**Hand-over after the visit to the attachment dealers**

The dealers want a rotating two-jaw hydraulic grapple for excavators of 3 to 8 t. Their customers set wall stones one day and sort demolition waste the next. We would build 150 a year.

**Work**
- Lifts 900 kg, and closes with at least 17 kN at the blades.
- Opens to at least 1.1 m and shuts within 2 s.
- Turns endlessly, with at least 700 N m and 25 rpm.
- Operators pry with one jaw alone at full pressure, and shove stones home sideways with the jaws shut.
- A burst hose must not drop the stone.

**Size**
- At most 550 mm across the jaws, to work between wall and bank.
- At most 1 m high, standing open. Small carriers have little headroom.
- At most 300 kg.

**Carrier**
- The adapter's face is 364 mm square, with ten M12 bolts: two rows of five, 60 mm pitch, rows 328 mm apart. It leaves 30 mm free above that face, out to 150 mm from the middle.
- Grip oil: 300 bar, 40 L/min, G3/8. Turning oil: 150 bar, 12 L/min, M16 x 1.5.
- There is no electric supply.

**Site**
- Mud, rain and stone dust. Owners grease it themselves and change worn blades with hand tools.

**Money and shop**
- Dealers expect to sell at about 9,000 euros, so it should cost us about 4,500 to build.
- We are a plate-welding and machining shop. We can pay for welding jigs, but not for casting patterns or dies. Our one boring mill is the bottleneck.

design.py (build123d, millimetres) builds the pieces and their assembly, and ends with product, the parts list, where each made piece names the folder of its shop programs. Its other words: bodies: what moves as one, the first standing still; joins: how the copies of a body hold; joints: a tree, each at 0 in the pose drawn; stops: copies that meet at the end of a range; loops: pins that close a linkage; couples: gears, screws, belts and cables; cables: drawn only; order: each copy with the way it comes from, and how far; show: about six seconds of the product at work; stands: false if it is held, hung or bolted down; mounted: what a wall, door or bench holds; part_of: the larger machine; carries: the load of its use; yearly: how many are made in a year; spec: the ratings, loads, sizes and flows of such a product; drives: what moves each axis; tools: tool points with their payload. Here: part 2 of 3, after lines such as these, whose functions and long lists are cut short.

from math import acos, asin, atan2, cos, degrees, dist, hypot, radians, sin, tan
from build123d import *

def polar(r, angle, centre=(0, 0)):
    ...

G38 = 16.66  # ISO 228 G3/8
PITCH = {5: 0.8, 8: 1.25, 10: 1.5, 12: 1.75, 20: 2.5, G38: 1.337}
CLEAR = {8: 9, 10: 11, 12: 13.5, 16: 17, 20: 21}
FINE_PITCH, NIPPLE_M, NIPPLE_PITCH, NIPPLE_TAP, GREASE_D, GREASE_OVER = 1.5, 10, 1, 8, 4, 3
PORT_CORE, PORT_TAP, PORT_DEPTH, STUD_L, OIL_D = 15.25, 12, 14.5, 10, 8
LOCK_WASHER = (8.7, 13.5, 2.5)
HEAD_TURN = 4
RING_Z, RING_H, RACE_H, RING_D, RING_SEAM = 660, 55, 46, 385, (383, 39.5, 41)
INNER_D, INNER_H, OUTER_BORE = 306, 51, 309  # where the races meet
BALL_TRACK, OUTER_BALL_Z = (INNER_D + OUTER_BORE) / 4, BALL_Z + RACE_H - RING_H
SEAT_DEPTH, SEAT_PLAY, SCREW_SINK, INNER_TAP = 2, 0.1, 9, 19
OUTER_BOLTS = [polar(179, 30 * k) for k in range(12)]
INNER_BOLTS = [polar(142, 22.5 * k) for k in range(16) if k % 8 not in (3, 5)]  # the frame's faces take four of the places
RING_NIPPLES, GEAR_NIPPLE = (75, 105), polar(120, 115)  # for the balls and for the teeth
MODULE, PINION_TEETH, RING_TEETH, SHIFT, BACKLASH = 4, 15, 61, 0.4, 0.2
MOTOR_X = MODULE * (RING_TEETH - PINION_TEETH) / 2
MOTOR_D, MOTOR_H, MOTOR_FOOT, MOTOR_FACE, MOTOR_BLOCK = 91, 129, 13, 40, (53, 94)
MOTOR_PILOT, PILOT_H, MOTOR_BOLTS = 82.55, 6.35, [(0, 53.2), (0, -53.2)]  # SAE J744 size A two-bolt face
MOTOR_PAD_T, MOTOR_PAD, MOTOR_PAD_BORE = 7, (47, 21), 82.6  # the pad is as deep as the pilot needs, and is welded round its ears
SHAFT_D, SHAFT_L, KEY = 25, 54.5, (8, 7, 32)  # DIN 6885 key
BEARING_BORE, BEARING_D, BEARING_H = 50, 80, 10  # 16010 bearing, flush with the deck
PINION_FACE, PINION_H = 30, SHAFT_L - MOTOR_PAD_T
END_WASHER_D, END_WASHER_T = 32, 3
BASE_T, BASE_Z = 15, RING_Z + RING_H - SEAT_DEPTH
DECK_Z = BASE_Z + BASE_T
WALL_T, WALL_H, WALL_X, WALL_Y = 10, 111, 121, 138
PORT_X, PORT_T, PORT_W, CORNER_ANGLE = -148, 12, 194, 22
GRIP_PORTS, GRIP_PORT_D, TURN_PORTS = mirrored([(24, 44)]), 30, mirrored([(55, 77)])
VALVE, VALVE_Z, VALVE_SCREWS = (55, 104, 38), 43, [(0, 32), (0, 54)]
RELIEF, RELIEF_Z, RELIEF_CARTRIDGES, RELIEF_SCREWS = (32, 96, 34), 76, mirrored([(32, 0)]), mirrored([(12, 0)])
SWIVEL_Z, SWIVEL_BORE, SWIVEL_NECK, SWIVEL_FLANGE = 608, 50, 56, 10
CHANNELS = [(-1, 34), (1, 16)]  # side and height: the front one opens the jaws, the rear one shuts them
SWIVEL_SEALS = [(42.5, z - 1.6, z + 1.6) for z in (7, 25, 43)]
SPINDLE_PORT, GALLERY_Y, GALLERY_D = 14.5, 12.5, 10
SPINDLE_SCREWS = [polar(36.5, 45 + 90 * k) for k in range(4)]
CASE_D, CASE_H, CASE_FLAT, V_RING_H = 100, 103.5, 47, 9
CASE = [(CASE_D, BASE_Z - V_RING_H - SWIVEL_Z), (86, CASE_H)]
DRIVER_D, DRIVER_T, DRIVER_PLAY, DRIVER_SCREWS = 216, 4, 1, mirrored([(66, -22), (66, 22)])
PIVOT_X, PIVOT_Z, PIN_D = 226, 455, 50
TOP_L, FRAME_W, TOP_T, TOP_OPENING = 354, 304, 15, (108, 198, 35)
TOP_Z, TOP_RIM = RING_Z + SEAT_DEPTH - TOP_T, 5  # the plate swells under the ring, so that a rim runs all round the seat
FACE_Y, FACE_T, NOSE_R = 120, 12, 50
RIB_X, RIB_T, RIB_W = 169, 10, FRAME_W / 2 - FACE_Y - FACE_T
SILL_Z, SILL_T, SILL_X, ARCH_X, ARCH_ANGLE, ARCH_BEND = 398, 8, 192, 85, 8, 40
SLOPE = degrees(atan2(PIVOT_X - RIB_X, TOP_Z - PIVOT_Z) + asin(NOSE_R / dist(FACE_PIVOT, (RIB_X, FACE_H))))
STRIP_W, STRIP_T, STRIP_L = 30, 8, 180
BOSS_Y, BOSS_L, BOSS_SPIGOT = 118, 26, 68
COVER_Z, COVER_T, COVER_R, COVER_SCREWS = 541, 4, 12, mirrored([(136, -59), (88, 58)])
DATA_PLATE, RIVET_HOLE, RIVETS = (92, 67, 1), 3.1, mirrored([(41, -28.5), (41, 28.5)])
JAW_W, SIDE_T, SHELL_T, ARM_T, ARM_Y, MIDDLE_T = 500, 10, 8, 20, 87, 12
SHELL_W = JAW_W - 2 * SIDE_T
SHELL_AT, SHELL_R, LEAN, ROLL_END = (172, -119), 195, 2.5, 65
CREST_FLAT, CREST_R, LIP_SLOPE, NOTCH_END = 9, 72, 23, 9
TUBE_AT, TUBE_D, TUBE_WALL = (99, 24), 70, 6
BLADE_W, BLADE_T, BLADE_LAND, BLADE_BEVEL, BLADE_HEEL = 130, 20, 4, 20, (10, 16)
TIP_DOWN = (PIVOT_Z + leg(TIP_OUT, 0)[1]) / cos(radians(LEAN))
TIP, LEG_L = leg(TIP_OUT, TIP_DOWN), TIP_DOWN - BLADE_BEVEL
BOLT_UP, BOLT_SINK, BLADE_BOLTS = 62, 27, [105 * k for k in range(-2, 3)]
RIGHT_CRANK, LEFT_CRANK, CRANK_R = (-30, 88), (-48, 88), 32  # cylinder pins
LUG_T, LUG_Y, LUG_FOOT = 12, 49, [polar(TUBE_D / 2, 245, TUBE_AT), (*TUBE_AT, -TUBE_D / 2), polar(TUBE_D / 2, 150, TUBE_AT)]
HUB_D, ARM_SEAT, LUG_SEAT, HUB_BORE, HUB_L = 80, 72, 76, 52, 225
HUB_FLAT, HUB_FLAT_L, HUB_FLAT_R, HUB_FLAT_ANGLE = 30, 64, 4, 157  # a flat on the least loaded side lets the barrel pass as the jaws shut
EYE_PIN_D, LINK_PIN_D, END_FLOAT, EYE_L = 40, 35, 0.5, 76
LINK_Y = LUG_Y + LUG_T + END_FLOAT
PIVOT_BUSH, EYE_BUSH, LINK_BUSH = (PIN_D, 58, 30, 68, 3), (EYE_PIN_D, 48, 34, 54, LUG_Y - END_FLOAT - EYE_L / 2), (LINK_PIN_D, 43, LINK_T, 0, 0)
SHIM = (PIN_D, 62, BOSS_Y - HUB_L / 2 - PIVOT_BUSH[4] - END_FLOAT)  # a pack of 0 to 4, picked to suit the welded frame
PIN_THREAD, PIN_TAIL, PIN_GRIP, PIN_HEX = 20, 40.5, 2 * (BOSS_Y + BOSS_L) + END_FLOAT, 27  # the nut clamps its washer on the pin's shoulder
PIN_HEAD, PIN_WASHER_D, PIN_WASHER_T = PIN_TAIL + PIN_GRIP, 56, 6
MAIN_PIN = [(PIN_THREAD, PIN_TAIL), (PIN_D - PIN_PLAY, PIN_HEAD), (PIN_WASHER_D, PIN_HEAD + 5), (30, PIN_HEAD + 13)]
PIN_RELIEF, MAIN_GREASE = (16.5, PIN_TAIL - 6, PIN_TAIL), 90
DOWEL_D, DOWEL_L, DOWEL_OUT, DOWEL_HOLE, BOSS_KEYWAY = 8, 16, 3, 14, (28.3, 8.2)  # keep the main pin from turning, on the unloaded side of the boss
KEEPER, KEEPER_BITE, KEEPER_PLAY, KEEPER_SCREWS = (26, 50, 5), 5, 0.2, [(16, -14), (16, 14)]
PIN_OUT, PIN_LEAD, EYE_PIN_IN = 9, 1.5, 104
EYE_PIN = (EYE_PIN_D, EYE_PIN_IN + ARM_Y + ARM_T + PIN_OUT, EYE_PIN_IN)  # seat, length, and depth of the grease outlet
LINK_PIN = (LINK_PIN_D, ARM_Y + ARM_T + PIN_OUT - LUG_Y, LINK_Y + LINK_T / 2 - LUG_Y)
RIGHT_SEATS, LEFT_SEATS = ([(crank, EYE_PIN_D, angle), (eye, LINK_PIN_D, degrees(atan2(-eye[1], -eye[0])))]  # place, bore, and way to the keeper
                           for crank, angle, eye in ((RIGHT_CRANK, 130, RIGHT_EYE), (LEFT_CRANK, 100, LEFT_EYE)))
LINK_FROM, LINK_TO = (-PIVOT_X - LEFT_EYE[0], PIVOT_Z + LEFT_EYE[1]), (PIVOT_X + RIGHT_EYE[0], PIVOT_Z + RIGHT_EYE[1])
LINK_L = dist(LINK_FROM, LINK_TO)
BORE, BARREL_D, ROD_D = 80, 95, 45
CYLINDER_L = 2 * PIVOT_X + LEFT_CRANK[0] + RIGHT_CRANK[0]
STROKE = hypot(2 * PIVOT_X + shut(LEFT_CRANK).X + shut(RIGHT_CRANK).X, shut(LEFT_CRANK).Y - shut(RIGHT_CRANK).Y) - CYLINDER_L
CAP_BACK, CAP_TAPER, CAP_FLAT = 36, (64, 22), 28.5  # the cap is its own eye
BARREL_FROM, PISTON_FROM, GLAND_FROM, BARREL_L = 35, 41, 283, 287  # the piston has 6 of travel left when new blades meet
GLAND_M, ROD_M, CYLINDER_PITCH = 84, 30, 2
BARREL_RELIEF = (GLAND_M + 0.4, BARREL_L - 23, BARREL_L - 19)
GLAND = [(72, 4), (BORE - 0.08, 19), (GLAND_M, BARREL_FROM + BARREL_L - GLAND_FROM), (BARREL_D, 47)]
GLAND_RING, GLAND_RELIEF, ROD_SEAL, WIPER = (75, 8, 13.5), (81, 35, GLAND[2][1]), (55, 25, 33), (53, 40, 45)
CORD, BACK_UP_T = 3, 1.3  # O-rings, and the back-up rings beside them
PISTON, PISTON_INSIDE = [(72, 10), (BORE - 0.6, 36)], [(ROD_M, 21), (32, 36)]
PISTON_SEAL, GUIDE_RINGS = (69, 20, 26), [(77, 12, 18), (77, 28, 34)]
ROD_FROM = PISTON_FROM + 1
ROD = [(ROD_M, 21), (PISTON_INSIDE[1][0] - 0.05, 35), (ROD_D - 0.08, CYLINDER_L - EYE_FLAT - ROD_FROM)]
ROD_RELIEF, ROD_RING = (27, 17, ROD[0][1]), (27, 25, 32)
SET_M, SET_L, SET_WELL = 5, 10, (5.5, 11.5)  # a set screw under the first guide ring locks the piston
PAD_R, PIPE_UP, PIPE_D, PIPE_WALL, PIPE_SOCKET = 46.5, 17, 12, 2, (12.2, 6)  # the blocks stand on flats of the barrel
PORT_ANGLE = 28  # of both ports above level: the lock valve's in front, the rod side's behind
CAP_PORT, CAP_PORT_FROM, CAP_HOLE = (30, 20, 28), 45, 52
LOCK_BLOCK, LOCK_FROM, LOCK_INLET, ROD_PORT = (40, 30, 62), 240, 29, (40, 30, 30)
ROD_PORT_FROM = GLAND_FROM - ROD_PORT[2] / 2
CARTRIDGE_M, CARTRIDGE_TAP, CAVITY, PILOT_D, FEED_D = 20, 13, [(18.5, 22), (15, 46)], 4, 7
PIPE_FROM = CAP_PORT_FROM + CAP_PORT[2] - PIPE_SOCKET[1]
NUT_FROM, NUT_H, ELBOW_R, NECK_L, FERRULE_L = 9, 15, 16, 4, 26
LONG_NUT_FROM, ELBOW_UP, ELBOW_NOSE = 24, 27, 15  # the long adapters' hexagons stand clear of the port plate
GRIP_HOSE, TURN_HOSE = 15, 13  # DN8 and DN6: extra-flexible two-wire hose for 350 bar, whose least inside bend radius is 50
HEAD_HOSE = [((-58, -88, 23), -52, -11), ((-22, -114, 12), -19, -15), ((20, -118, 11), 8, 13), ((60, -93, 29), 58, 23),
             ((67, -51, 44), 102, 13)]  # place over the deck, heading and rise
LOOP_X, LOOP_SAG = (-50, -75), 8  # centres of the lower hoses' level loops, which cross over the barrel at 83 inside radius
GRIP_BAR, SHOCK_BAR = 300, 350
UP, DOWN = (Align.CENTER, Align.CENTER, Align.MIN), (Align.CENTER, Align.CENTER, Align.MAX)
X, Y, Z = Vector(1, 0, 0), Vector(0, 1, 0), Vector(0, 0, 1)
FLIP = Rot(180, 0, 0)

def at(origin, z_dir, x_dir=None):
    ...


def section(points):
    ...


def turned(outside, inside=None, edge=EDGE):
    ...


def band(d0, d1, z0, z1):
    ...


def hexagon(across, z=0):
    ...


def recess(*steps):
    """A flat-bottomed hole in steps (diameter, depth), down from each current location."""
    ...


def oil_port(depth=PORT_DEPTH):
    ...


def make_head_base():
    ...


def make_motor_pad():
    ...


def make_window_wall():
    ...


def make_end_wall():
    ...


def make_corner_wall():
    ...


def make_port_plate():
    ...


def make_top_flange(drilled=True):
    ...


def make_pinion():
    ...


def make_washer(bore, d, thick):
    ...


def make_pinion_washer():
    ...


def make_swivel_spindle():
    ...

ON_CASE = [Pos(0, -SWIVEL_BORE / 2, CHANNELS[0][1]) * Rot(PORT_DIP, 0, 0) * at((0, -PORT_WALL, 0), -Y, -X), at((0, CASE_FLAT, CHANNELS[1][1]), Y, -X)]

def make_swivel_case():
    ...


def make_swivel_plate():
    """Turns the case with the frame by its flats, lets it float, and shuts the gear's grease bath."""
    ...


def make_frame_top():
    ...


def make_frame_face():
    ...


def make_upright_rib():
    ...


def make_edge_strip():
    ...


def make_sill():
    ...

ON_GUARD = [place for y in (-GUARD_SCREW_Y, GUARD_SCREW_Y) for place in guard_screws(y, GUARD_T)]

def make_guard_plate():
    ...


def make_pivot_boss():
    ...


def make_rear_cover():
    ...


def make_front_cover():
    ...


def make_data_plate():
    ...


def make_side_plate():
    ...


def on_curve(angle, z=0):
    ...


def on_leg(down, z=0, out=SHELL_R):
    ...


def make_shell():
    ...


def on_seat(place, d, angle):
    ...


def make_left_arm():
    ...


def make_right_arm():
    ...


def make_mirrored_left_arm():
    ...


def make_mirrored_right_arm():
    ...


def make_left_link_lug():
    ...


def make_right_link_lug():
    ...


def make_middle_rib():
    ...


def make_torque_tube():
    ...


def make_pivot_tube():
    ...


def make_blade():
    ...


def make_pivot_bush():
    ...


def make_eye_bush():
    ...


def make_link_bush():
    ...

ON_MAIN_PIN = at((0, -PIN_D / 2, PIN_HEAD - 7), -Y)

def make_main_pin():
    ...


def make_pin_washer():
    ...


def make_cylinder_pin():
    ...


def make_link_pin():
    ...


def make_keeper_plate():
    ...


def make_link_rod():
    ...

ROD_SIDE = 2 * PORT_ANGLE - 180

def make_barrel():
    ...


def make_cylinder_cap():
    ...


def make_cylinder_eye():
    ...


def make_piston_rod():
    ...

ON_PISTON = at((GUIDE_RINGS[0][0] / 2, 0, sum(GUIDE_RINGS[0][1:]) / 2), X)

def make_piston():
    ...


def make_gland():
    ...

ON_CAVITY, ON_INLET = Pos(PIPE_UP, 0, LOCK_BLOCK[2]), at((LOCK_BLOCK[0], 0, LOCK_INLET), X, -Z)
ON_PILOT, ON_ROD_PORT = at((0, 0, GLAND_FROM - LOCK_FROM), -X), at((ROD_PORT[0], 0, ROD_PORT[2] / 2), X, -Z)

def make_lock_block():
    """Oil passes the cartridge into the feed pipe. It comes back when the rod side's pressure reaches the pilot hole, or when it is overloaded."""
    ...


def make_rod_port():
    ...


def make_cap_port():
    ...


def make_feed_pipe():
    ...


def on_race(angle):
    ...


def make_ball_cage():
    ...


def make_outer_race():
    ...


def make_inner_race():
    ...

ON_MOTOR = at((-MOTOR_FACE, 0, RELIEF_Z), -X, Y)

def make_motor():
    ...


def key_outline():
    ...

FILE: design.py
def make_motor_shaft():
    with BuildPart() as shaft:
        revolve(turned([(SHAFT_D - 0.02, SHAFT_L - PILOT_H), (30, SHAFT_L - PILOT_H + 39.9)]), Axis.Z)
        extrude(key_outline(), KEY[1], mode=Mode.SUBTRACT)
        with Locations(FLIP):
            recess((8, 20))
    return shaft.part


def make_key():
    with BuildPart() as key:
        extrude(key_outline(), KEY[1])
    return key.part


RELIEF_PORTS = [at((side * RELIEF[1] / 2, 0, RELIEF[0] / 2), X * side, Z) for side in (1, -1)]


def make_motor_valve():
    with BuildPart() as valve:
        Box(RELIEF[1], RELIEF[2], RELIEF[0], align=UP)
        chamfer(valve.edges(), 1)
        for place in RELIEF_CARTRIDGES:  # one for each way of turning
            extrude(Pos(*place) * hexagon(19, RELIEF[0]), 10)
        with Locations(*RELIEF_SCREWS):
            Hole(CLEAR[8] / 2)
        with Locations(*RELIEF_PORTS):
            oil_port()
    return valve.part


def make_grip_valve():
    """Limits the carrier's pressure; the cartridge and its adjuster face forward."""
    nose = at((-VALVE[1] / 2, VALVE_Z, -22), -X)
    with BuildPart() as valve:
        with Locations((0, VALVE_Z)):
            Box(VALVE[1], VALVE[2], VALVE[0], align=DOWN)
        chamfer(valve.edges(), 1)
        extrude(nose * hexagon(27), 12)
        with Locations(nose):
            Cylinder(13, 40, align=UP)
            Cylinder(8, 62, align=UP)
        extrude(nose * hexagon(27, 24), 9)
        extrude(nose * hexagon(19, 42), 8)
        extrude(nose * hexagon(6, 57), 5, mode=Mode.SUBTRACT)
        with Locations(*VALVE_SCREWS):
            recess((8, 16))
        with Locations(*[Pos(*port) * face for port in GRIP_PORTS for face in (Pos(), Pos(0, 0, -VALVE[0]) * FLIP)]):
            oil_port(VALVE[0])
    return valve.part


def make_lock_cartridge():
    """Its spring housing and adjuster stand out of the block."""
    inlet = LOCK_INLET - LOCK_BLOCK[2]
    with BuildPart() as cartridge:
        extrude(hexagon(22), 10)
        Cylinder(10, 24, align=UP)
        extrude(hexagon(13, 24), 5)
        Cylinder(4, 34, align=UP)
        for d, length in ((CARTRIDGE_M, 10), (CAVITY[1][0] - 0.05, CAVITY[1][1] - 0.5)):
            Cylinder(d / 2, length, align=DOWN)
        revolve(band(11.5, CARTRIDGE_M, inlet - OIL_D / 2, inlet + OIL_D / 2), Axis.Z, mode=Mode.SUBTRACT)
        with Locations((0, 0, inlet + OIL_D / 2)):
            recess((OIL_D, CAVITY[1][1]))
        with Locations(at((0, 0, inlet), X)):
            Hole(FEED_D / 2)
    return cartridge.part


def make_adapter(nose, nut_from=NUT_FROM):
    with BuildPart() as adapter:
        extrude(hexagon(22), nut_from - 2)
        Cylinder(G38 / 2, STUD_L, align=DOWN)
        Cylinder(nose / 2, nut_from + 9, align=UP)
        Hole(OIL_D / 2)
    return adapter.part


ON_ELBOW = at((ELBOW_NOSE, 0, ELBOW_UP), X)


def make_elbow_adapter():
    with BuildPart() as adapter:
        extrude(hexagon(22), 7)
        Cylinder(G38 / 2, STUD_L, align=DOWN)
        Cylinder(G38 / 2, ELBOW_UP, align=UP)
        with Locations((0, 0, ELBOW_UP)):
            Box(19, 19, 19)
            recess((OIL_D, ELBOW_UP + STUD_L))
        with Locations(ON_ELBOW * Pos(0, 0, 9)):
            Cylinder(G38 / 2, ELBOW_NOSE + 9, align=DOWN)
            recess((OIL_D, ELBOW_NOSE + 9 + OIL_D))
    return adapter.part


def make_bulkhead_union():
    with BuildPart() as union:
        extrude(hexagon(22), 7)
        Cylinder(8, 36, align=UP)
        Cylinder(8, PORT_T + NUT_FROM + 9, align=DOWN)
        Hole(OIL_D / 2)
    return union.part


def hose_mouth(angle, beyond=NECK_L + FERRULE_L):
    """Where the hose leaves an end fitting that is bent by angle."""
    return Pos(ELBOW_R, 0, NUT_H) * Rot(0, angle, 0) * Pos(-ELBOW_R, 0, beyond)


def make_hose_end(angle, thread=G38, across=22, ferrule=20):
    with BuildPart() as end:
        extrude(hexagon(across), NUT_H)
        with Locations(FLIP):
            recess((thread, 9), (OIL_D, NUT_H))
        if angle:
            with BuildSketch(Plane.XY.offset(NUT_H)):
                Circle(6)
                Circle(OIL_D / 2, mode=Mode.SUBTRACT)
            revolve(axis=Axis((ELBOW_R, 0, NUT_H), Y), revolution_arc=angle)
        with Locations(hose_mouth(angle)):
            Cylinder(6, NECK_L + FERRULE_L, align=DOWN)
            Cylinder(ferrule / 2, FERRULE_L, align=DOWN)
            recess((OIL_D, NECK_L + FERRULE_L))
    return end.part


def make_dust_cap(thread, length):
    with BuildPart() as cap:
        revolve(turned([(thread + 4, 3), (thread + 2.5, length)]), Axis.Z)
        with Locations(FLIP):
            recess((thread, length - 2))
    return cap.part


def make_nipple():
    with BuildPart() as nipple:
        extrude(hexagon(11), 3.5)
        revolve(section([(1, -5.5), (NIPPLE_M / 2, -5.5), (NIPPLE_M / 2, 0), (3.5, 3.5), (2.4, 7), (3.25, 9), (3.25, 10), (2, 12), (1, 12)]), Axis.Z)
    return nipple.part


def make_v_ring(d, high, stretch):
    """Its bore is under size, so that it grips the seat of diameter d; its lip presses on the face above."""
    r, free = d / 2, d / 2 * (1 - stretch)
    with BuildPart() as ring:
        revolve(section([(free, 0), (r + 4, 0), (r + 4, high - 3.5), (r + 2, high - 3), (r + 6.5, high - 0.8), (r + 6, high + 0.4), (r, high - 2), (free, high - 2)]), Axis.Z)
    return ring.part


def make_o_ring(bore, cord):
    with BuildPart() as ring:
        Torus((bore + cord) / 2, cord / 2)
    return ring.part


def make_seal(groove, face):
    """A ring in its groove, whose lip stands a seventh of its depth into the face that it seals."""
    root, width = groove[0] / 2, groove[2] - groove[1]
    depth = face / 2 - root
    with BuildPart() as seal:
        revolve(section([(root, 0.2), (root + depth * 0.55, 0.2), (root + depth * 1.14, width * 0.4), (root + depth * 1.14, width * 0.6),
                         (root + depth * 0.55, width - 0.2), (root, width - 0.2)]), Axis.Z)
    return seal.part


def make_wiper():
    root, r, width = WIPER[0] / 2, ROD_D / 2, WIPER[2] - WIPER[1]
    with BuildPart() as wiper:
        revolve(section([(root, 0.2), (r + 0.7, 0.2), (r + 0.7, width), (r - 0.3, width + 2.6), (r + 0.5, width + 3), (r + 2.5, width - 0.2), (root, width - 0.2)]), Axis.Z)
    return wiper.part


def make_split_ring(bore, d, width):
    with BuildPart() as ring:
        revolve(band(bore, d, 0, width), Axis.Z, 356)
    return ring.part


def make_guide_ring():
    root, start, end = GUIDE_RINGS[0]
    return make_split_ring(root, BORE - 0.08, end - start - 0.2)


def make_socket_screw(d, length):
    head, socket = {8: (13, 6), 10: (16, 8), 12: (18, 10)}[d]
    with BuildPart() as screw:
        Cylinder(head / 2, d, align=UP)
        chamfer(screw.edges().sort_by(Axis.Z)[-1], d / 10)
        Cylinder(d / 2, length, align=DOWN)
        extrude(hexagon(socket, d * 0.45), d, mode=Mode.SUBTRACT)
    return screw.part


def make_m8_bolt(length):
    with BuildPart() as bolt:
        extrude(hexagon(13), 5.3)
        Cylinder(8 / 2, length, align=DOWN)
    return bolt.part


def make_plain_pin(d, length, align):
    with BuildPart() as pin:
        Cylinder(d / 2, length, align=align)
        chamfer(pin.edges().sort_by(Axis.Z)[0], 0.6)
    return pin.part


def make_countersunk_screw(d, length):
    head, socket = 2.24 * d, {8: 5, 12: 8}[d]
    with BuildPart() as screw:
        revolve(section([(0, -length), (d / 2, -length), (d / 2, (d - head) / 2), (head / 2, 0), (0, 0)]), Axis.Z)
        extrude(hexagon(socket), -0.4 * d, mode=Mode.SUBTRACT)
    return screw.part


def make_nut(d, across, high, insert=0):
    with BuildPart() as nut:
        extrude(hexagon(across), high)
        revolve(turned([(across * 1.2, high)], edge=across * 0.11), Axis.Z, mode=Mode.INTERSECT)
        if insert:
            with Locations((0, 0, high)):
                Cone(across * 0.47, across * 0.4, insert, align=UP)
        Hole(d / 2)
    return nut.part


def make_rivet():
    grip = COVER_T + DATA_PLATE[2]
    head = [(1.5, 0), (2.6, 0), (2.1, 1), (1.1, 1.6), (0, 1.8)]
    with BuildPart() as rivet:
        revolve(section([(r, -grip - z) for r, z in head[::-1]] + head), Axis.Z)
    return rivet.part


# ---- Places
HALVES = [Rot(0, 0, 0), Rot(0, 0, 180)]
HEAD = Rot(0, 0, HEAD_TURN)
DECK, RACE, SWIVEL = HEAD * Pos(0, 0, DECK_Z), HEAD * Pos(0, 0, RING_Z + RING_H - RACE_H), Pos(0, 0, SWIVEL_Z)
PAD, PORTS = DECK * Pos(MOTOR_X, 0), DECK * at((PORT_X, 0, 0), X, Y)
MOTOR, BEARING = PAD * Pos(0, 0, MOTOR_PAD_T), PAD * Pos(0, 0, -BEARING_H)
JAWS = [half * at((PIVOT_X, 0, PIVOT_Z), -Y, X) for half in HALVES]  # right, left
COVERS = [half * at((0, -FACE_Y - FACE_T, COVER_Z), -Y, X) for half in HALVES]  # front, rear
CYLINDER = at((-PIVOT_X - LEFT_CRANK[0], 0, PIVOT_Z + LEFT_CRANK[1]), X, -Y)
BARREL = CYLINDER * Rot(0, 0, -PORT_ANGLE)
EYES = [CYLINDER * at((0, 0, 0), X, Z), CYLINDER * at((0, 0, CYLINDER_L), X, -Z)]  # cap, rod
LOCK, OPENER = BARREL * Pos(PAD_R, 0, LOCK_FROM), BARREL * Rot(0, 0, ROD_SIDE) * Pos(PAD_R, 0, ROD_PORT_FROM)
LINK = at((LINK_FROM[0], 0, LINK_FROM[1]), -Y, (LINK_TO[0] - LINK_FROM[0], 0, LINK_TO[1] - LINK_FROM[1]))
ENDS = [Pos(), FLIP]
LINK_EYES = [LINK * end * Pos(x, 0) for end in ENDS for x in (0, LINK_L)]  # front left, front right, rear left, rear right
MAIN_PINS = [jaw * FLIP * Pos(0, 0, BOSS_Y + BOSS_L - PIN_HEAD) * Rot(0, 0, -90) for jaw in JAWS]
EYE_PINS = [jaw * on_seat(*seats[0]) * Pos(0, 0, -EYE_PIN_IN) for jaw, seats in zip(JAWS, (RIGHT_SEATS, LEFT_SEATS))]
LINK_PINS = [jaw * on_seat(*seats[1]) * end * Pos(0, 0, LUG_Y) for jaw, seats in zip(JAWS, (RIGHT_SEATS, LEFT_SEATS)) for end in ENDS]
KEEPERS = [pin * Pos(d / 2 - KEEPER_BITE, 0, length - PIN_OUT) for pins, (d, length, _) in ((EYE_PINS, EYE_PIN), (LINK_PINS, LINK_PIN)) for pin in pins]
KEEPER_BOLTS = [keeper * Pos(*screw, KEEPER[2]) for keeper in KEEPERS for screw in KEEPER_SCREWS]
BLADE_NUTS = [jaw * on_leg(TIP_DOWN - BOLT_UP, z, SHELL_R - SHELL_T) * FLIP for jaw in JAWS for z in BLADE_BOLTS]
GUARD_BOLTS = [Pos(0, 0, SILL_Z) * place * Pos(0, 0, -0.04) for place in ON_GUARD]
PINION_BOLT = MOTOR * Pos(0, 0, -SHAFT_L - END_WASHER_T) * FLIP
NIPPLES = [*[RACE * on_race(a) * Pos(0, 0, -1) for a in RING_NIPPLES], *[pin * Pos(0, 0, MAIN_PIN[-1][1]) for pin in MAIN_PINS],
           *[pin * FLIP for pin in EYE_PINS + LINK_PINS], DECK * Pos(*GEAR_NIPPLE)]
# Ports of the grip circuit in pairs: inlets, valve outlets, spindle, case, cylinder. An elbow on one bends toward its x.
INLETS = [PORTS * Pos(*port, -PORT_T - VALVE[0]) * FLIP for port in GRIP_PORTS]
OUTLETS = [PORTS * Pos(*port, -PORT_T) * Rot(0, 0, 198) for port in GRIP_PORTS]
SPINDLE_PORTS = [DECK * Pos(0, side * SPINDLE_PORT, SWIVEL_FLANGE) * Rot(0, 0, turn) for (side, _), turn in zip(CHANNELS, (149, -33))]
CASE_PORTS = [SWIVEL * port for port in ON_CASE]
CYLINDER_PORTS = [LOCK * ON_INLET, OPENER * ON_ROD_PORT]
GRIP_ADAPTERS = [*INLETS, *SPINDLE_PORTS, *CASE_PORTS]
UNIONS = [PORTS * Pos(*port) for port in TURN_PORTS]
MOTOR_PORTS = [MOTOR * ON_MOTOR * port for port in RELIEF_PORTS]
ON_NOSE = Pos(0, 0, NUT_FROM)
STRAIGHT_ENDS = [OUTLETS[0] * Pos(0, 0, LONG_NUT_FROM), *[port * ON_ELBOW for port in CYLINDER_PORTS]]
ELBOWS = [port * ON_NOSE for port in SPINDLE_PORTS + CASE_PORTS]
HALF_ELBOW = OUTLETS[1] * Pos(0, 0, LONG_NUT_FROM)
TURN_ENDS, TURN_ELBOWS = ([port * ON_NOSE for port in ports] for ports in (UNIONS, MOTOR_PORTS))

if __name__ == "__main__":
    def copies(piece, places):
        return [place * piece for place in places]

    def at_both_ends(places, z):
        return [place * end * Pos(0, 0, z) for place in places for end in ENDS]

    def across_jaw(jaws, inner, thick):
        return [jaw * Pos(0, 0, z) for jaw in jaws for z in (inner, -inner - thick)]

    gland, piston, rod = (CYLINDER * Pos(0, 0, z) for z in (GLAND_FROM, PISTON_FROM, ROD_FROM))
    corners = [DECK * Pos(-WALL_X, 0, WALL_H / 2) * end * at((0, WALL_T - WALL_Y, 0), polar(1, 180 + CORNER_ANGLE), polar(1, 90 + CORNER_ANGLE)) for end in ENDS]
    ribs = [half * Pos(side * (RIB_X - RIB_T / 2), (RIB_W - FRAME_W) / 2, SILL_Z) for half in HALVES for side in (1, -1)]
    on_slope = Pos(RIB_X + STRIP_T / 2 / cos(radians(SLOPE)), 0, TOP_Z) * Rot(0, -SLOPE, 0) * FLIP
    strips = [half * Pos(0, (STRIP_W - FRAME_W) / 2) * side * on_slope for half in HALVES for side in HALVES]
    bosses = [half * at((side * PIVOT_X, -BOSS_Y, PIVOT_Z), -Y, -side * X) for half in HALVES for side in (1, -1)]
    assembly = Compound(children=[
        HEAD * Pos(0, 0, BASE_Z) * make_head_base(),  # Head base-1
        PAD * make_motor_pad(),  # Motor pad-1
        *copies(make_window_wall(), [DECK * half * at((0, WALL_T - WALL_Y, 0), -Y, X) for half in HALVES]),  # Window wall
        DECK * Rot(0, 0, -90) * make_end_wall(),  # End wall-1
        *copies(make_corner_wall(), corners),  # Corner wall
        PORTS * Pos(0, 0, -PORT_T) * make_port_plate(),  # Port plate-1
        DECK * Pos(0, 0, WALL_H) * make_top_flange(),  # Top flange-1
        RACE * make_outer_race(),  # Outer race-1
        RACE * Pos(0, 0, OUTER_BALL_Z) * make_ball_cage(),  # Ball cage-1
        Pos(0, 0, RING_Z) * make_inner_race(),  # Inner race-1
        *copies(make_socket_screw(12, 50), [RACE * Pos(*bolt, SCREW_SINK) * FLIP for bolt in OUTER_BOLTS]),  # Outer race screw
        *copies(make_socket_screw(12, 30), [Pos(*bolt, TOP_Z) * FLIP for bolt in INNER_BOLTS]),  # Inner race screw
        Pos(0, 0, RING_Z + SEAT_DEPTH) * make_v_ring(INNER_D, RING_H - RACE_H - SEAT_DEPTH, 0.005),  # Large V-ring-1
        MOTOR * make_motor(),  # Motor-1
        MOTOR * Pos(0, 0, -SHAFT_L) * make_motor_shaft(),  # Motor shaft-1
        MOTOR * Pos(0, 0, -SHAFT_L) * make_key(),  # Key-1
        BEARING * Pos(0, 0, BEARING_H - PINION_H) * make_pinion(),  # Pinion-1
        BEARING * make_washer(BEARING_BORE, 64.9, BEARING_H),  # Bearing inner ring-1
        BEARING * make_washer(65, BEARING_D, BEARING_H),  # Bearing outer ring-1
        MOTOR * Pos(0, 0, -SHAFT_L) * FLIP * make_pinion_washer(),  # Pinion washer-1
        PINION_BOLT * make_washer(*LOCK_WASHER),  # Lock washer-1
        PINION_BOLT * Pos(0, 0, LOCK_WASHER[2]) * make_m8_bolt(20),  # Pinion bolt-1
        *copies(make_washer(13, 24, 2.5), [MOTOR * Pos(*bolt, MOTOR_FOOT) for bolt in MOTOR_BOLTS]),  # Motor washer
        *copies(make_socket_screw(12, 40), [MOTOR * Pos(*bolt, MOTOR_FOOT + 2.5) for bolt in MOTOR_BOLTS]),  # Motor screw
        MOTOR * ON_MOTOR * make_motor_valve(),  # Motor valve-1
        *copies(make_socket_screw(8, 45), [MOTOR * ON_MOTOR * Pos(*screw, RELIEF[0]) for screw in RELIEF_SCREWS]),  # Motor valve screw
        PORTS * Pos(0, 0, -PORT_T) * make_grip_valve(),  # Grip valve-1
        *copies(make_socket_screw(8, 25), [PORTS * Pos(*screw) for screw in VALVE_SCREWS]),  # Grip valve screw
        HEAD * SWIVEL * make_swivel_spindle(),  # Swivel spindle-1
        *copies(make_seal(SWIVEL_SEALS[0], SWIVEL_BORE), [SWIVEL * Pos(0, 0, groove[1]) for groove in SWIVEL_SEALS]),  # Swivel seal
        *copies(make_socket_screw(8, 20), [DECK * Pos(*screw, SWIVEL_FLANGE) for screw in SPINDLE_SCREWS]),  # Spindle screw
        SWIVEL * make_swivel_case(),  # Swivel case-1
        Pos(0, 0, BASE_Z - V_RING_H) * make_v_ring(CASE[1][0], V_RING_H, 0.02),  # Small V-ring-1
        Pos(0, 0, RING_Z) * make_swivel_plate(),  # Swivel plate-1
        *copies(make_socket_screw(8, 16), [Pos(*screw, RING_Z + DRIVER_T) for screw in DRIVER_SCREWS]),  # Swivel plate screw
        Pos(0, 0, TOP_Z) * make_frame_top(),  # Frame top-1
        *copies(make_frame_face(), [half * at((0, -FACE_Y, SILL_Z), -Y, X) for half in HALVES]),  # Frame face
        *copies(make_upright_rib(), ribs),  # Upright rib
        *copies(make_edge_strip(), strips),  # Edge strip
        *copies(make_sill(), [half * Pos(0, 0, SILL_Z) for half in HALVES[::-1]]),  # Sill
        *copies(make_pivot_boss(), bosses),  # Pivot boss
        Pos(0, 0, SILL_Z) * make_guard_plate(),  # Guard plate-1
        *copies(make_countersunk_screw(8, 16), GUARD_BOLTS),  # Guard bolt
        COVERS[0] * make_front_cover(),  # Front cover-1
        COVERS[1] * make_rear_cover(),  # Rear cover-1
        *copies(make_washer(10.5, 20, 2), [cover * Pos(*screw, COVER_T) for cover in COVERS for screw in COVER_SCREWS]),  # Cover washer
        *copies(make_socket_screw(10, 16), [cover * Pos(*screw, COVER_T + 2) for cover in COVERS for screw in COVER_SCREWS]),  # Cover screw
        COVERS[0] * Pos(0, 0, COVER_T) * make_data_plate(),  # Data plate-1
        *copies(make_rivet(), [COVERS[0] * Pos(*rivet, COVER_T + DATA_PLATE[2]) for rivet in RIVETS]),  # Rivet
        *copies(make_torque_tube(), [jaw * Pos(*TUBE_AT) for jaw in JAWS]),  # Torque tube
        *copies(make_pivot_tube(), [jaw * Pos(0, 0, -HUB_L / 2) * Rot(0, 0, HUB_FLAT_ANGLE) for jaw in JAWS]),  # Pivot tube
        *copies(make_middle_rib(), [jaw * Pos(0, 0, -MIDDLE_T / 2) for jaw in JAWS]),  # Middle rib
        *copies(make_right_link_lug(), across_jaw(JAWS[:1], LUG_Y, LUG_T)),  # Right link lug
        *copies(make_left_link_lug(), across_jaw(JAWS[1:], LUG_Y, LUG_T)),  # Left link lug
        JAWS[0] * Pos(0, 0, ARM_Y) * make_right_arm(),  # Right arm-1
        JAWS[0] * Pos(0, 0, -ARM_Y - ARM_T) * make_mirrored_right_arm(),  # Mirrored right arm-1
        JAWS[1] * Pos(0, 0, ARM_Y) * make_left_arm(),  # Left arm-1
        JAWS[1] * Pos(0, 0, -ARM_Y - ARM_T) * make_mirrored_left_arm(),  # Mirrored left arm-1
        *copies(make_shell(), JAWS),  # Shell
        *copies(make_side_plate(), across_jaw(JAWS, SHELL_W / 2, SIDE_T)),  # Side plate
        *copies(make_blade(), [jaw * on_leg(TIP_DOWN) * Rot(0, 0, -90) for jaw in JAWS]),  # Blade
        *copies(make_countersunk_screw(12, 45), [nut * FLIP * Pos(0, 0, SHELL_T + BLADE_T - 0.06) for nut in BLADE_NUTS]),  # Blade bolt
        *copies(make_nut(12, 18, 10.8, 3.6), BLADE_NUTS),  # Blade nut
        *copies(make_pivot_bush(), at_both_ends(JAWS, -HUB_L / 2 - PIVOT_BUSH[4])),  # Pivot bush
        *copies(make_washer(*SHIM), at_both_ends(JAWS, BOSS_Y - SHIM[2])),  # Pivot shim
        *copies(make_main_pin(), MAIN_PINS),  # Main pin
        *copies(make_plain_pin(DOWEL_D, DOWEL_L, UP), [pin * ON_MAIN_PIN * Pos(0, 0, DOWEL_OUT - DOWEL_L) for pin in MAIN_PINS]),  # Dowel
        *copies(make_pin_washer(), [pin * Pos(0, 0, PIN_TAIL) * FLIP for pin in MAIN_PINS]),  # Pin washer
        *copies(make_nut(PIN_THREAD, 30, 18, 6), [pin * Pos(0, 0, PIN_TAIL - PIN_WASHER_T) * FLIP for pin in MAIN_PINS]),  # Pin nut
        *copies(make_cylinder_pin(), EYE_PINS),  # Cylinder pin
        *copies(make_link_pin(), LINK_PINS),  # Link pin
        *copies(make_keeper_plate(), KEEPERS),  # Keeper plate
        *copies(make_m8_bolt(20), KEEPER_BOLTS),  # Keeper bolt
        *copies(make_link_rod(), at_both_ends([LINK], LINK_Y)),  # Link rod
        *copies(make_link_bush(), [eye * Pos(0, 0, LINK_Y) for eye in LINK_EYES]),  # Link bush
        BARREL * Pos(0, 0, BARREL_FROM) * make_barrel(),  # Barrel-1
        CYLINDER * Pos(0, 0, -CAP_BACK) * make_cylinder_cap(),  # Cylinder cap-1
        EYES[1] * Pos(0, 0, -EYE_L / 2) * make_cylinder_eye(),  # Cylinder eye-1
        *copies(make_eye_bush(), at_both_ends(EYES, END_FLOAT - LUG_Y)),  # Eye bush
        rod * make_piston_rod(),  # Piston rod-1
        rod * Pos(0, 0, sum(ROD_RING[1:]) / 2) * make_o_ring(ROD_RING[0], CORD),  # Rod O-ring-1
        *copies(make_split_ring(ROD_RING[0], ROD[1][0], BACK_UP_T), [rod * Pos(0, 0, z) for z in (ROD_RING[1], ROD_RING[2] - BACK_UP_T)]),  # Rod back-up ring
        piston * make_piston(),  # Piston-1
        piston * ON_PISTON * Pos(0, 0, (ROD_M - GUIDE_RINGS[0][0]) / 2 + SET_L) * make_plain_pin(SET_M, SET_L, DOWN),  # Piston set screw-1
        piston * Pos(0, 0, PISTON_SEAL[1]) * make_seal(PISTON_SEAL, BORE),  # Piston seal-1
        *copies(make_guide_ring(), [piston * Pos(0, 0, groove[1] + 0.1) for groove in GUIDE_RINGS]),  # Guide ring
        gland * make_gland(),  # Gland-1
        gland * Pos(0, 0, (sum(GLAND_RING[1:]) - BACK_UP_T) / 2) * make_o_ring(GLAND_RING[0], CORD),  # Gland O-ring-1
        gland * Pos(0, 0, GLAND_RING[2] - BACK_UP_T) * make_split_ring(GLAND_RING[0], BORE, BACK_UP_T),  # Gland back-up ring-1
        gland * Pos(0, 0, ROD_SEAL[1]) * make_seal(ROD_SEAL, ROD_D),  # Rod seal-1
        gland * Pos(0, 0, WIPER[1]) * make_wiper(),  # Wiper-1
        LOCK * make_lock_block(),  # Lock block-1
        LOCK * ON_CAVITY * make_lock_cartridge(),  # Lock cartridge-1
        OPENER * make_rod_port(),  # Rod port-1
        BARREL * Pos(PAD_R, 0, CAP_PORT_FROM) * make_cap_port(),  # Cap port-1
        BARREL * Pos(PAD_R + PIPE_UP, 0, PIPE_FROM) * make_feed_pipe(),  # Feed pipe-1
        *copies(make_adapter(G38), GRIP_ADAPTERS),  # Grip adapter
        *copies(make_adapter(G38, LONG_NUT_FROM), OUTLETS),  # Long adapter
        *copies(make_elbow_adapter(), CYLINDER_PORTS),  # Elbow adapter
        *copies(make_hose_end(0), STRAIGHT_ENDS),  # Straight hose end
        *copies(make_hose_end(90), ELBOWS),  # Elbow hose end
        HALF_ELBOW * make_hose_end(45),  # Half elbow hose end-1
        *copies(make_adapter(16), MOTOR_PORTS),  # Motor adapter
        *copies(make_bulkhead_union(), [union * Pos(0, 0, -PORT_T) * FLIP for union in UNIONS]),  # Bulkhead union
        *copies(make_nut(16, 22, 6), UNIONS),  # Bulkhead nut
        *copies(make_hose_end(0, 16, 19, 17), TURN_ENDS),  # Motor hose end
        *copies(make_hose_end(90, 16, 19, 17), TURN_ELBOWS),  # Motor hose elbow
        INLETS[1] * ON_NOSE * make_dust_cap(G38, 30),  # Front inlet cap-1
        INLETS[0] * ON_NOSE * make_dust_cap(G38, 22),  # Rear inlet cap-1
        UNIONS[1] * Pos(0, 0, -PORT_T - 26) * FLIP * make_dust_cap(16, 18),  # Front port cap-1
        UNIONS[0] * Pos(0, 0, -PORT_T - 26) * FLIP * make_dust_cap(16, 18),  # Rear port cap-1
        *copies(make_nipple(), NIPPLES),  # Grease nipple
    ])


# ---- Product
S355, WEAR, CASE_STEEL, PIN_STEEL = "structural steel S355", "wear steel 450 HB", "case-hardening steel 16MnCr5", "alloy steel 42CrMo4"
GREY, YELLOW, ZINC = "#525c63 paint", "#f7cf08 paint", "zinc steel"
RING = "four-point ball slewing ring bearing 385 x 240 x 55, internal gear m4 z61, static 680 kN axial, 48 kN m tilting"  # ordered to these sizes; rated by ISO 76
ORBITAL = "hydraulic orbital motor 100 cm3, 210 N m at 150 bar, SAE A, 25 mm keyed shaft"
BALL_BEARING = "ball bearing 16010, 50 x 80 x 10"  # open, in the gear's grease

def made(material, finish, *names):
    return {name: {"folder": name.lower().replace(" ", "_"), "material": material, "finish": finish} for name in names}


def bought(name, grams, *threads, material="steel", finish=ZINC, **more):
    return {"bought": name, "material": material, "finish": finish, "grams": grams, "threads": list(threads), **more}


def rubber(name, grams):
    return bought(name, grams, material="rubber NBR", finish="black rubber")


def point(place, z=0):
    return list((place * Pos(0, 0, z)).position)


def way(place, sign=1):
    return list(Plane(place).z_dir * sign)


def thread(male, d, length, place=Pos(), pitch=None):
    """A thread that runs down from place."""
    return {"male": male, "d": d, "pitch": pitch or PITCH[d], "from": point(place), "to": point(place, -length)}


def each(name, *numbers):
    return [f"{name}-{n}" for n in numbers]


def every(name, count):
    return each(name, *range(1, count + 1))


def put(names, side=Z, travel=60):
    return {"put": [names] if isinstance(names, str) else names, "from": list(side), "travel": travel}


def put_each(name, places, numbers, travel=30, sign=1):
    return [put(f"{name}-{n}", way(places[n - 1], sign), travel) for n in numbers]


def put_inside(names, side, travel):
    """Lowered through the flange's opening, then moved onto its place."""
    return {"put": [names] if isinstance(names, str) else names, "path": [list(Vector(side) * travel), [0, 0, 150]]}


def group(name, first, *steps):
    return {"group": name, "steps": [{"put": [first] if isinstance(first, str) else first}, *steps]}


def joined(how, one, others):
    return [[one, other, how] for other in others]


def mouth(body, place, bend, sign=1):
    return [body, point(place * hose_mouth(bend)), way(place * hose_mouth(bend), sign)]


def hose(d, start, *via, end):
    """From the mouth of one end fitting (body, place, bend) to that of another."""
    return {"d": d, "finish": "black rubber", "through": [mouth(*start), *via, mouth(*end, -1)]}


def motor_hose(straight, elbow):
    """An S of two equal arcs; it has slack, and its elbow goes on from the side."""
    start, end = ("head", straight, 0), ("head", elbow, 90)
    a, heading, b = (Vector(v) for v in (*mouth(*start)[1:], mouth(*end)[1]))
    chord = (b - a).normalized()
    return hose(TURN_HOSE, start, ["head", list((a + b) / 2), list(chord * 2 * chord.dot(heading) - heading)], end=end)


def head_hose():
    via = [DECK * Pos(*place) * Rot(0, 0, heading) * Rot(0, 90 - rise, 0) for place, heading, rise in HEAD_HOSE]
    return hose(GRIP_HOSE, ("head", HALF_ELBOW, 45), *[["head", point(place), way(place)] for place in via], end=("head", ELBOWS[1], 90))


def lower_hose(elbow, straight, x):
    """From the swivel in a level half circle over the barrel, to the cylinder's port on the other side."""
    start, end = ("frame", elbow, 90), ("barrel", straight, 0)
    (_, y0, z0), (_, y1, z1) = mouth(*start)[1], mouth(*end)[1]
    half, fall = (y1 - y0) / 2, (z0 - z1) / 2
    via = [["barrel", [x - abs(half) * s, y0 + half * (1 - c), z0 - fall * (1 - c) - LOOP_SAG * s * s], [-abs(half) * c, half * s, -s * (fall + 2 * LOOP_SAG * c)]]
           for c, s in (polar(1, angle) for angle in (45, 90, 135, 180))]
    return hose(GRIP_HOSE, start, *via, end=end)


def oil_way(start, end):
    return {"of": "hydraulic oil", "bar": GRIP_BAR, "in": start, "out": end, "bore": 6}


def arms(side):
    return [f"{side} arm-1", f"Mirrored {side.lower()} arm-1"]


def jaw_copies(n, side):
    pair, five = (2 * n - 1, 2 * n), range(5 * n - 4, 5 * n + 1)
    keepers = (n, 2 * n + 1, 2 * n + 2)
    return [*[f"{name}-{n}" for name in ("Torque tube", "Pivot tube", "Middle rib", "Shell", "Blade", "Cylinder pin")], *arms(side), *every(f"{side} link lug", 2),
            *each("Side plate", *pair), *each("Pivot bush", *pair), *each("Link pin", *pair), *each("Blade bolt", *five), *each("Blade nut", *five),
            *[name for k in keepers for name in (f"Keeper plate-{k}", *each("Keeper bolt", 2 * k - 1, 2 * k), f"Grease nipple-{4 + k}")]]


def jaw_joins(n, side):
    plates, lugs, sides = [f"Middle rib-{n}", *arms(side)], every(f"{side} link lug", 2), each("Side plate", 2 * n - 1, 2 * n)
    return [*joined("weld", f"Torque tube-{n}", [*plates, *lugs, *sides, f"Shell-{n}"]), *joined("weld", f"Pivot tube-{n}", plates + lugs),
            *joined("weld", f"Shell-{n}", plates + sides), *joined("press", f"Pivot tube-{n}", each("Pivot bush", 2 * n - 1, 2 * n))]


def jaw_steps(n, side):
    jaw, five = JAWS[n - 1], range(5 * n - 4, 5 * n + 1)
    near, outward = Plane(jaw).z_dir, Plane(jaw * on_leg(0)).z_dir
    return group(f"{side.lower()} jaw", f"Torque tube-{n}", put(f"Middle rib-{n}", near, 260), put(f"Pivot tube-{n}", way(jaw * on_curve(195))),
                 put(f"{side} link lug-1", near, 210), put(f"{side} link lug-2", -near, 210),
                 put(arms(side)[0], near, 170), put(arms(side)[1], -near, 170), put(f"Shell-{n}", way(jaw * on_curve(LIP_SLOPE + 20)), 200),
                 put(f"Side plate-{2 * n - 1}", near), put(f"Side plate-{2 * n}", -near), put(f"Pivot bush-{2 * n - 1}", -near), put(f"Pivot bush-{2 * n}", near),
                 put(f"Blade-{n}", outward), put(each("Blade bolt", *five), outward), put(each("Blade nut", *five), -outward, 25))


def keeper_steps(*numbers):
    return [step for n in numbers for step in (
        {"put": [f"Keeper plate-{n}"], "path": [list(Plane(KEEPERS[n - 1]).x_dir * (KEEPER_BITE + 1)), way(KEEPERS[n - 1], 30)]},
        *put_each("Keeper bolt", KEEPER_BOLTS, (2 * n - 1, 2 * n)), *put_each("Grease nipple", NIPPLES, [4 + n], 20))]


def by_window(name, place, travel):
    """In by the service window on its side of the frame, up, and along its axis onto its port."""
    x, y, z = point(place, travel)
    return {"put": [name], "path": [way(place, travel), [0, 0, COVER_Z + 15 - z], [0, 120 * y / abs(y), 0]]}


def frame_joins(n):
    ribs, strips = each("Upright rib", 2 * n - 1, 2 * n), each("Edge strip", 2 * n - 1, 2 * n)
    return [*joined("weld", f"Frame face-{n}", ["Frame top-1", f"Sill-{n}", *ribs, *strips, *each("Pivot boss", 2 * n - 1, 2 * n)]),
            *joined("weld", "Frame top-1", ribs + strips), *joined("weld", f"Sill-{n}", ribs)]


HEAD_WALLS = [*every("Window wall", 2), *every("Corner wall", 2), "End wall-1", "Port plate-1"]
PUSH = round(GRIP_BAR / 10 * 3.14 * BORE ** 2 / 4, -3)
STUD, NOSE = thread(True, G38, STUD_L), Pos(0, 0, NUT_FROM + 9)

pieces = {
    **made(S355, GREY, "Head base", "Motor pad", "Window wall", "End wall", "Corner wall", "Port plate", "Top flange", "Frame top", "Frame face", "Upright rib",
           "Edge strip", "Sill", "Pivot boss", "Torque tube", "Pivot tube", "Barrel", "Cylinder cap", "Cylinder eye", "Lock block", "Rod port", "Cap port", "Feed pipe"),
    **made(WEAR, GREY, "Shell", "Side plate", "Blade", "Right arm", "Left arm", "Middle rib", "Right link lug", "Left link lug", "Link rod", "Guard plate"),
    **made("mild steel S235", YELLOW, "Front cover", "Rear cover"),
    **made("aluminium 5052-H32", "aluminium", "Data plate"),
    **made(S355, ZINC, "Swivel plate", "Keeper plate", "Pinion washer"),
    **made(S355, GREY, "Pin washer"),
    **made(PIN_STEEL, ZINC, "Main pin", "Cylinder pin", "Link pin"),  # from quenched and tempered bar, 750 MPa yield
    **made(CASE_STEEL, "steel", "Pinion", "Pivot bush", "Eye bush", "Link bush"),
    **made("steel C45", "steel", "Piston"),
    **made("steel C45", "chrome", "Swivel spindle"),
    **made("ductile iron", GREY, "Swivel case", "Gland"),
    **made(S355, "chrome", "Piston rod"),
    **made(WEAR, GREY, "Mirrored right arm", "Mirrored left arm"),
    "Outer race": bought(RING, 13200, *[thread(False, NIPPLE_M, NIPPLE_TAP, on_race(a) * Pos(0, 0, -1), NIPPLE_PITCH) for a in RING_NIPPLES], finish=GREY),
    "Ball cage": bought(RING, 1550, finish="steel"),
    "Inner race": bought(RING, 8900, *[thread(False, 12, INNER_TAP, Pos(*bolt) * FLIP) for bolt in INNER_BOLTS], finish="steel"),
    "Motor": bought(ORBITAL, 6500, *[thread(False, 8, 16, ON_MOTOR * Pos(*screw)) for screw in RELIEF_SCREWS], material="cast iron", finish=GREY),
    "Motor shaft": bought(ORBITAL, 500, thread(False, 8, 20, FLIP), finish="steel"),
    "Key": bought("parallel key DIN 6885 A 8 x 7 x 32", 13, finish="steel"),
    "Bearing inner ring": bought(BALL_BEARING, 80, finish="steel"),
    "Bearing outer ring": bought(BALL_BEARING, 100, finish="steel"),
    "Motor valve": bought("flange-on crossover relief valve with its O-rings, set to 170 bar", 900, *[thread(False, G38, PORT_TAP, port) for port in RELIEF_PORTS], finish=GREY),
    "Grip valve": bought("in-line pressure relief valve G3/8, 40 L/min, set to 300 bar", 1600, *[thread(False, 8, 16, Pos(*screw)) for screw in VALVE_SCREWS],
                         *[thread(False, G38, PORT_TAP, Pos(*port) * face) for port in GRIP_PORTS for face in (Pos(), Pos(0, 0, -VALVE[0]) * FLIP)]),
    "Lock cartridge": bought(f"vented counterbalance valve cartridge M20 x 1.5 with its seals, rated 420 bar, relief set to {SHOCK_BAR} bar", 140,
                             thread(True, CARTRIDGE_M, 10, pitch=FINE_PITCH)),
    "Grip adapter": bought("hydraulic adapter G3/8 x G3/8, 60 degree cone, with its seal", 45, STUD, thread(True, G38, 11, NOSE)),
    "Long adapter": bought("hydraulic adapter G3/8 x G3/8, 60 degree cone, long hexagon, with its seal", 90, STUD, thread(True, G38, 11, Pos(0, 0, LONG_NUT_FROM + 9))),
    "Elbow adapter": bought("adjustable elbow adapter G3/8 x G3/8, 60 degree cone, with lock nut and seal", 100, STUD, thread(True, G38, 11, ON_ELBOW * Pos(0, 0, 9))),
    "Motor adapter": bought("hydraulic adapter G3/8 x 10L, with its seal", 45, STUD, thread(True, 16, 11, NOSE, FINE_PITCH)),
    "Bulkhead union": bought("bulkhead union 10L, M16 x 1.5", 85, thread(True, 16, PORT_T + NUT_FROM + 9, pitch=FINE_PITCH), thread(True, 16, 12, Pos(0, 0, 36), FINE_PITCH)),
    "Bulkhead nut": bought("bulkhead lock nut M16 x 1.5", 10, thread(False, 16, 6, FLIP, FINE_PITCH)),
    "Straight hose end": bought("swaged end fitting DN8, straight, G3/8 swivel nut", 75, thread(False, G38, 9, FLIP)),
    "Elbow hose end": bought("swaged end fitting DN8, 90 degrees, G3/8 swivel nut", 90, thread(False, G38, 9, FLIP)),
    "Half elbow hose end": bought("swaged end fitting DN8, 45 degrees, G3/8 swivel nut", 85, thread(False, G38, 9, FLIP)),
    "Motor hose end": bought("swaged end fitting DN6, straight, 10L swivel nut", 50, thread(False, 16, 9, FLIP, FINE_PITCH)),
    "Motor hose elbow": bought("swaged end fitting DN6, 90 degrees, 10L swivel nut", 65, thread(False, 16, 9, FLIP, FINE_PITCH)),
    "Front inlet cap": bought("screw-on dust cap G3/8, long, red", 3, thread(False, G38, 12, FLIP), material="HDPE", finish="#ee3a2c plastic"),
    "Rear inlet cap": bought("screw-on dust cap G3/8, grey", 2, thread(False, G38, 12, FLIP), material="HDPE", finish="#7f9a96 plastic"),
    "Front port cap": bought("screw-on dust cap M16 x 1.5, red", 2, thread(False, 16, 12, FLIP, FINE_PITCH), material="HDPE", finish="#8c1428 plastic"),
    "Rear port cap": bought("screw-on dust cap M16 x 1.5, black", 2, thread(False, 16, 12, FLIP, FINE_PITCH), material="HDPE", finish="black plastic"),
    "Grease nipple": bought("grease nipple DIN 71412 A M10 x 1", 7, thread(True, NIPPLE_M, 5.5, pitch=NIPPLE_PITCH)),
    "Pivot shim": bought("pack of shim rings DIN 988 50 x 62, 2 thick in all", 16, finish="steel"),
    "Lock washer": bought("wedge-lock washer pair M8, 8.7 x 13.5 x 2.5", 2),
    "Swivel seal": rubber("double-acting rotary seal 50 x 42.5 x 3.2, 300 bar", 2),
    "Large V-ring": rubber("V-ring VL-300 NBR for shafts of 290 to 310", 30),
    "Small V-ring": rubber("V-ring VA-85 NBR", 12),
    "Piston seal": rubber("double-acting piston seal 80 x 69 x 6, NBR and fabric, 400 bar", 8),
    "Rod seal": rubber("rod seal 45 x 55 x 8, NBR and fabric, 400 bar", 6),
    "Wiper": rubber("rod wiper 45 x 53 x 5/8 NBR", 3),
    "Guide ring": bought("split guide ring 80 x 77 x 5.8", 5, material="acetal (POM)", finish="black plastic", flexible=True),
    "Gland back-up ring": bought("split back-up ring 75 x 80 x 1.3", 2, material="PTFE", finish="white plastic", flexible=True),
    "Rod back-up ring": bought("split back-up ring 27 x 32 x 1.3", 1, material="PTFE", finish="white plastic", flexible=True),
    **{name: {"bought": size} for name, size in {
        "Gland O-ring": "ORING 75x3", "Rod O-ring": "ORING 27x3", "Piston set screw": "ISO4026 M5x10", "Dowel": "ISO2338 8x16",
        "Outer race screw": "ISO4762 M12x50", "Inner race screw": "ISO4762 M12x30", "Motor screw": "ISO4762 M12x40", "Motor washer": "ISO7089 M12",
        "Motor valve screw": "ISO4762 M8x45", "Grip valve screw": "ISO4762 M8x25", "Spindle screw": "ISO4762 M8x20", "Swivel plate screw": "ISO4762 M8x16",
        "Pinion bolt": "ISO4017 M8x20", "Keeper bolt": "ISO4017 M8x20", "Guard bolt": "ISO10642 M8x16", "Cover screw": "ISO4762 M10x16", "Cover washer": "ISO7089 M10",
        "Blade bolt": "ISO10642 M12x45", "Blade nut": "ISO7040 M12", "Pin nut": "ISO7040 M20", "Rivet": "RIVET 3x5"}.items()},
}
pieces["Cover screw"]["finish"] = ZINC
pieces["Main pin"]["threads"] = [thread(True, PIN_THREAD, PIN_RELIEF[1], FLIP)]
pieces["Barrel"]["threads"] = [thread(False, GLAND_M, BARREL_L - BARREL_RELIEF[2], Pos(0, 0, BARREL_L), CYLINDER_PITCH)]
pieces["Gland"]["threads"] = [thread(True, GLAND_M, GLAND_RELIEF[1] - GLAND[1][1], Pos(0, 0, GLAND_RELIEF[1]), CYLINDER_PITCH)]
pieces["Piston rod"]["threads"] = [thread(True, ROD_M, ROD_RELIEF[1], FLIP, CYLINDER_PITCH)]
pieces["Piston"]["threads"] = [thread(False, ROD_M, PISTON_INSIDE[0][1], FLIP, CYLINDER_PITCH)]

product = {
    "name": "Hydraulic rock and sorting grapple",
    "yearly": 150,
    "pieces": pieces,
    "bodies": {
        "head": ["Top flange-1"],
        "pinion": ["Motor shaft-1", "Key-1", "Pinion-1", "Bearing inner ring-1", "Pinion washer-1", "Lock washer-1", "Pinion bolt-1"],
        "frame": ["Frame top-1", *every("Frame face", 2), *every("Upright rib", 4), *every("Edge strip", 4), *every("Sill", 2), *every("Pivot boss", 4),
                  "Inner race-1", *every("Inner race screw", 12), "Large V-ring-1", "Small V-ring-1", "Swivel case-1", "Swivel plate-1", *every("Swivel plate screw", 4),
                  *each("Grip adapter", 5, 6), *each("Elbow hose end", 3, 4), "Guard plate-1", *every("Guard bolt", 4), *every("Pivot shim", 4),
                  "Front cover-1", "Rear cover-1", "Data plate-1", *every("Rivet", 4), *every("Cover washer", 8), *every("Cover screw", 8),
                  *every("Main pin", 2), *every("Dowel", 2), *every("Pin washer", 2), *every("Pin nut", 2), *each("Grease nipple", 3, 4)],
        "right jaw": jaw_copies(1, "Right"),
        "left jaw": jaw_copies(2, "Left"),
        "front link": ["Link rod-1", *each("Link bush", 1, 2)],
        "rear link": ["Link rod-2", *each("Link bush", 3, 4)],
        "barrel": ["Barrel-1", "Cylinder cap-1", *each("Eye bush", 1, 2), "Gland-1", "Gland O-ring-1", "Gland back-up ring-1", "Rod seal-1", "Wiper-1", "Lock block-1",
                   "Lock cartridge-1", "Rod port-1", "Cap port-1", "Feed pipe-1", *every("Elbow adapter", 2), *each("Straight hose end", 2, 3)],
        "rod": ["Piston rod-1", "Cylinder eye-1", *each("Eye bush", 3, 4), "Piston-1", "Piston set screw-1", "Piston seal-1", "Rod O-ring-1", *every("Rod back-up ring", 2),
                *every("Guide ring", 2)],
    },
    # The welds are MAG: bevelled at the cylinder's cap and rod, the pivot bosses and the arms' pivot holes, and fillets elsewhere. Their beads aren't drawn
    # The head's walls are also welded to each other at their corners; only their seams to base and flange are listed
    # Lugs and arms are welded to the pivot tube on the side away from the link rod; an arm's bevel is dressed flush under the keeper plate.
    # The pivot bosses are welded through the frame's faces from inside, flush, and have a fillet outside.
    # The cap's weld is dressed flush with the barrel, which passes close between the left lugs.
    # The slewing ring's screws are of class 12.9, tightened to 130 N m; the blades' bolts are of class 10.9.
    # The gland and all screws without a lock washer or lock nut go in with medium threadlocker.
    "joins": [
        *joined("weld", "Head base-1", [*HEAD_WALLS, "Motor pad-1"]), *joined("weld", "Top flange-1", HEAD_WALLS),
        *frame_joins(1), *frame_joins(2), *jaw_joins(1, "Right"), *jaw_joins(2, "Left"),
        *joined("weld", "Barrel-1", ["Cylinder cap-1", "Lock block-1", "Rod port-1", "Cap port-1"]), *joined("weld", "Feed pipe-1", ["Lock block-1", "Cap port-1"]),
        ["Piston rod-1", "Cylinder eye-1", "weld"],
        *joined("press", "Cylinder cap-1", each("Eye bush", 1, 2)), *joined("press", "Cylinder eye-1", each("Eye bush", 3, 4)),
        *joined("press", "Link rod-1", each("Link bush", 1, 2)), *joined("press", "Link rod-2", each("Link bush", 3, 4)),
        ["Pinion-1", "Bearing inner ring-1", "press"], ["Dowel-1", "Main pin-1", "press"], ["Dowel-2", "Main pin-2", "press"],
    ],
    "joints": [
        {"name": "rotate", "type": "hinge", "on": "head", "moves": "frame", "at": [0, 0, RING_Z + RING_H / 2], "axis": [0, 0, 1]},
        {"name": "motor", "type": "hinge", "on": "head", "moves": "pinion", "at": point(BEARING), "axis": [0, 0, 1]},
        {"name": "right jaw", "type": "hinge", "on": "frame", "moves": "right jaw", "at": point(JAWS[0]), "axis": [0, 1, 0]},
        {"name": "left jaw", "type": "hinge", "on": "frame", "moves": "left jaw", "at": point(JAWS[1]), "axis": [0, -1, 0]},
        {"name": "front link", "type": "hinge", "on": "left jaw", "moves": "front link", "at": point(LINK_EYES[0], LINK_Y), "axis": [0, 1, 0]},
        {"name": "rear link", "type": "hinge", "on": "left jaw", "moves": "rear link", "at": point(LINK_EYES[2], LINK_Y), "axis": [0, 1, 0]},
        {"name": "cylinder eye", "type": "hinge", "on": "left jaw", "moves": "barrel", "at": point(EYES[0]), "axis": [0, 1, 0]},
        {"name": "grip", "type": "slide", "on": "barrel", "moves": "rod", "at": point(CYLINDER, GLAND_FROM), "axis": [1, 0, 0], "range": [0, STROKE]},
    ],
    "loops": [
        {"between": ["rod", "right jaw"], "at": point(EYES[1]), "axis": [0, 1, 0]},
        {"between": ["front link", "right jaw"], "at": point(LINK_EYES[1], LINK_Y), "axis": [0, 1, 0]},
        {"between": ["rear link", "right jaw"], "at": point(LINK_EYES[3], LINK_Y), "axis": [0, 1, 0]},
    ],
    "stops": [{"joint": "grip", "at": 0, "between": ["Piston-1", "Cylinder cap-1"]}, {"joint": "grip", "at": STROKE, "between": ["Blade-1", "Blade-2"]}],
    "couples": [{"follows": "motor", "drive": "rotate", "ratio": RING_TEETH / PINION_TEETH, "between": ["Pinion-1", "Inner race-1"]}],
    "drives": [
        {"joint": "rotate", "by": ["Motor-1", "Motor shaft-1"], "rated": 810, "peak": 920, "speed": 165},  # 150 and 170 bar, 12 L/min
        {"joint": "grip", "by": ["Barrel-1", "Piston rod-1"], "rated": PUSH, "peak": PUSH, "speed": 130, "brake": True},  # shutting, at 40 L/min; its brake is the counterbalance valve
    ],
    "tools": [{"on": f"Blade-{n}", "at": point(jaw * Pos(*TIP)), "payload_kg": 450} for n, jaw in enumerate(JAWS, 1)],
    # There are no electrics: the carrier's two oil circuits supply it, and centring their valves stops it.
    # Rotation, 150 bar, 12 L/min: bulkhead unions, two DN6 hoses, crossover relief valve, motor.
    # Grip, 300 bar, 40 L/min: relief valve, two DN8 hoses, swivel, two DN8 hoses, counterbalance valve and cap side or rod side.
    # The counterbalance valve holds the grip if a hose bursts, and lets the jaws give at 350 bar if they are prised open.
    # Each hose is bought with its end fittings swaged on, though the order puts these in singly
    "cables": [
        *[motor_hose(straight, elbow) for straight, elbow in zip(TURN_ENDS, TURN_ELBOWS)],
        hose(GRIP_HOSE, ("head", STRAIGHT_ENDS[0], 0), end=("head", ELBOWS[0], 90)),
        head_hose(),
        lower_hose(ELBOWS[2], STRAIGHT_ENDS[2], LOOP_X[0]),
        lower_hose(ELBOWS[3], STRAIGHT_ENDS[1], LOOP_X[1]),
    ],
    "order": [
        group("head", "Head base-1", put("Motor pad-1"), put(every("Window wall", 2)), put("End wall-1"), put("Port plate-1"), put(every("Corner wall", 2)), put("Top flange-1"),
              put(["Outer race-1", "Ball cage-1", "Inner race-1"], -Z), put(every("Outer race screw", 12), -Z), put("Large V-ring-1", -Z), *put_each("Grease nipple", NIPPLES, (1, 2, 11)),
              put("Grip valve-1", way(PORTS, -1)), put_inside(every("Grip valve screw", 2), way(PORTS), 60),
              put(each("Grip adapter", 1, 2), way(PORTS, -1)), put_inside(every("Long adapter", 2), way(PORTS), 60),
              put(every("Bulkhead union", 2), way(PORTS, -1)), put_inside(every("Bulkhead nut", 2), way(PORTS), 60),
              put_inside("Half elbow hose end-1", way(PORTS), 60), put_inside("Straight hose end-1", way(PORTS), 60)),
        group("frame", "Frame top-1", put(every("Frame face", 2), -Z), put(each("Pivot boss", 1, 2), -Y), put(each("Pivot boss", 3, 4), Y),
              put(every("Sill", 2), -Z), put(each("Upright rib", 1, 2), -Y), put(each("Upright rib", 3, 4), Y), put(each("Edge strip", 1, 2), -Y), put(each("Edge strip", 3, 4), Y)),
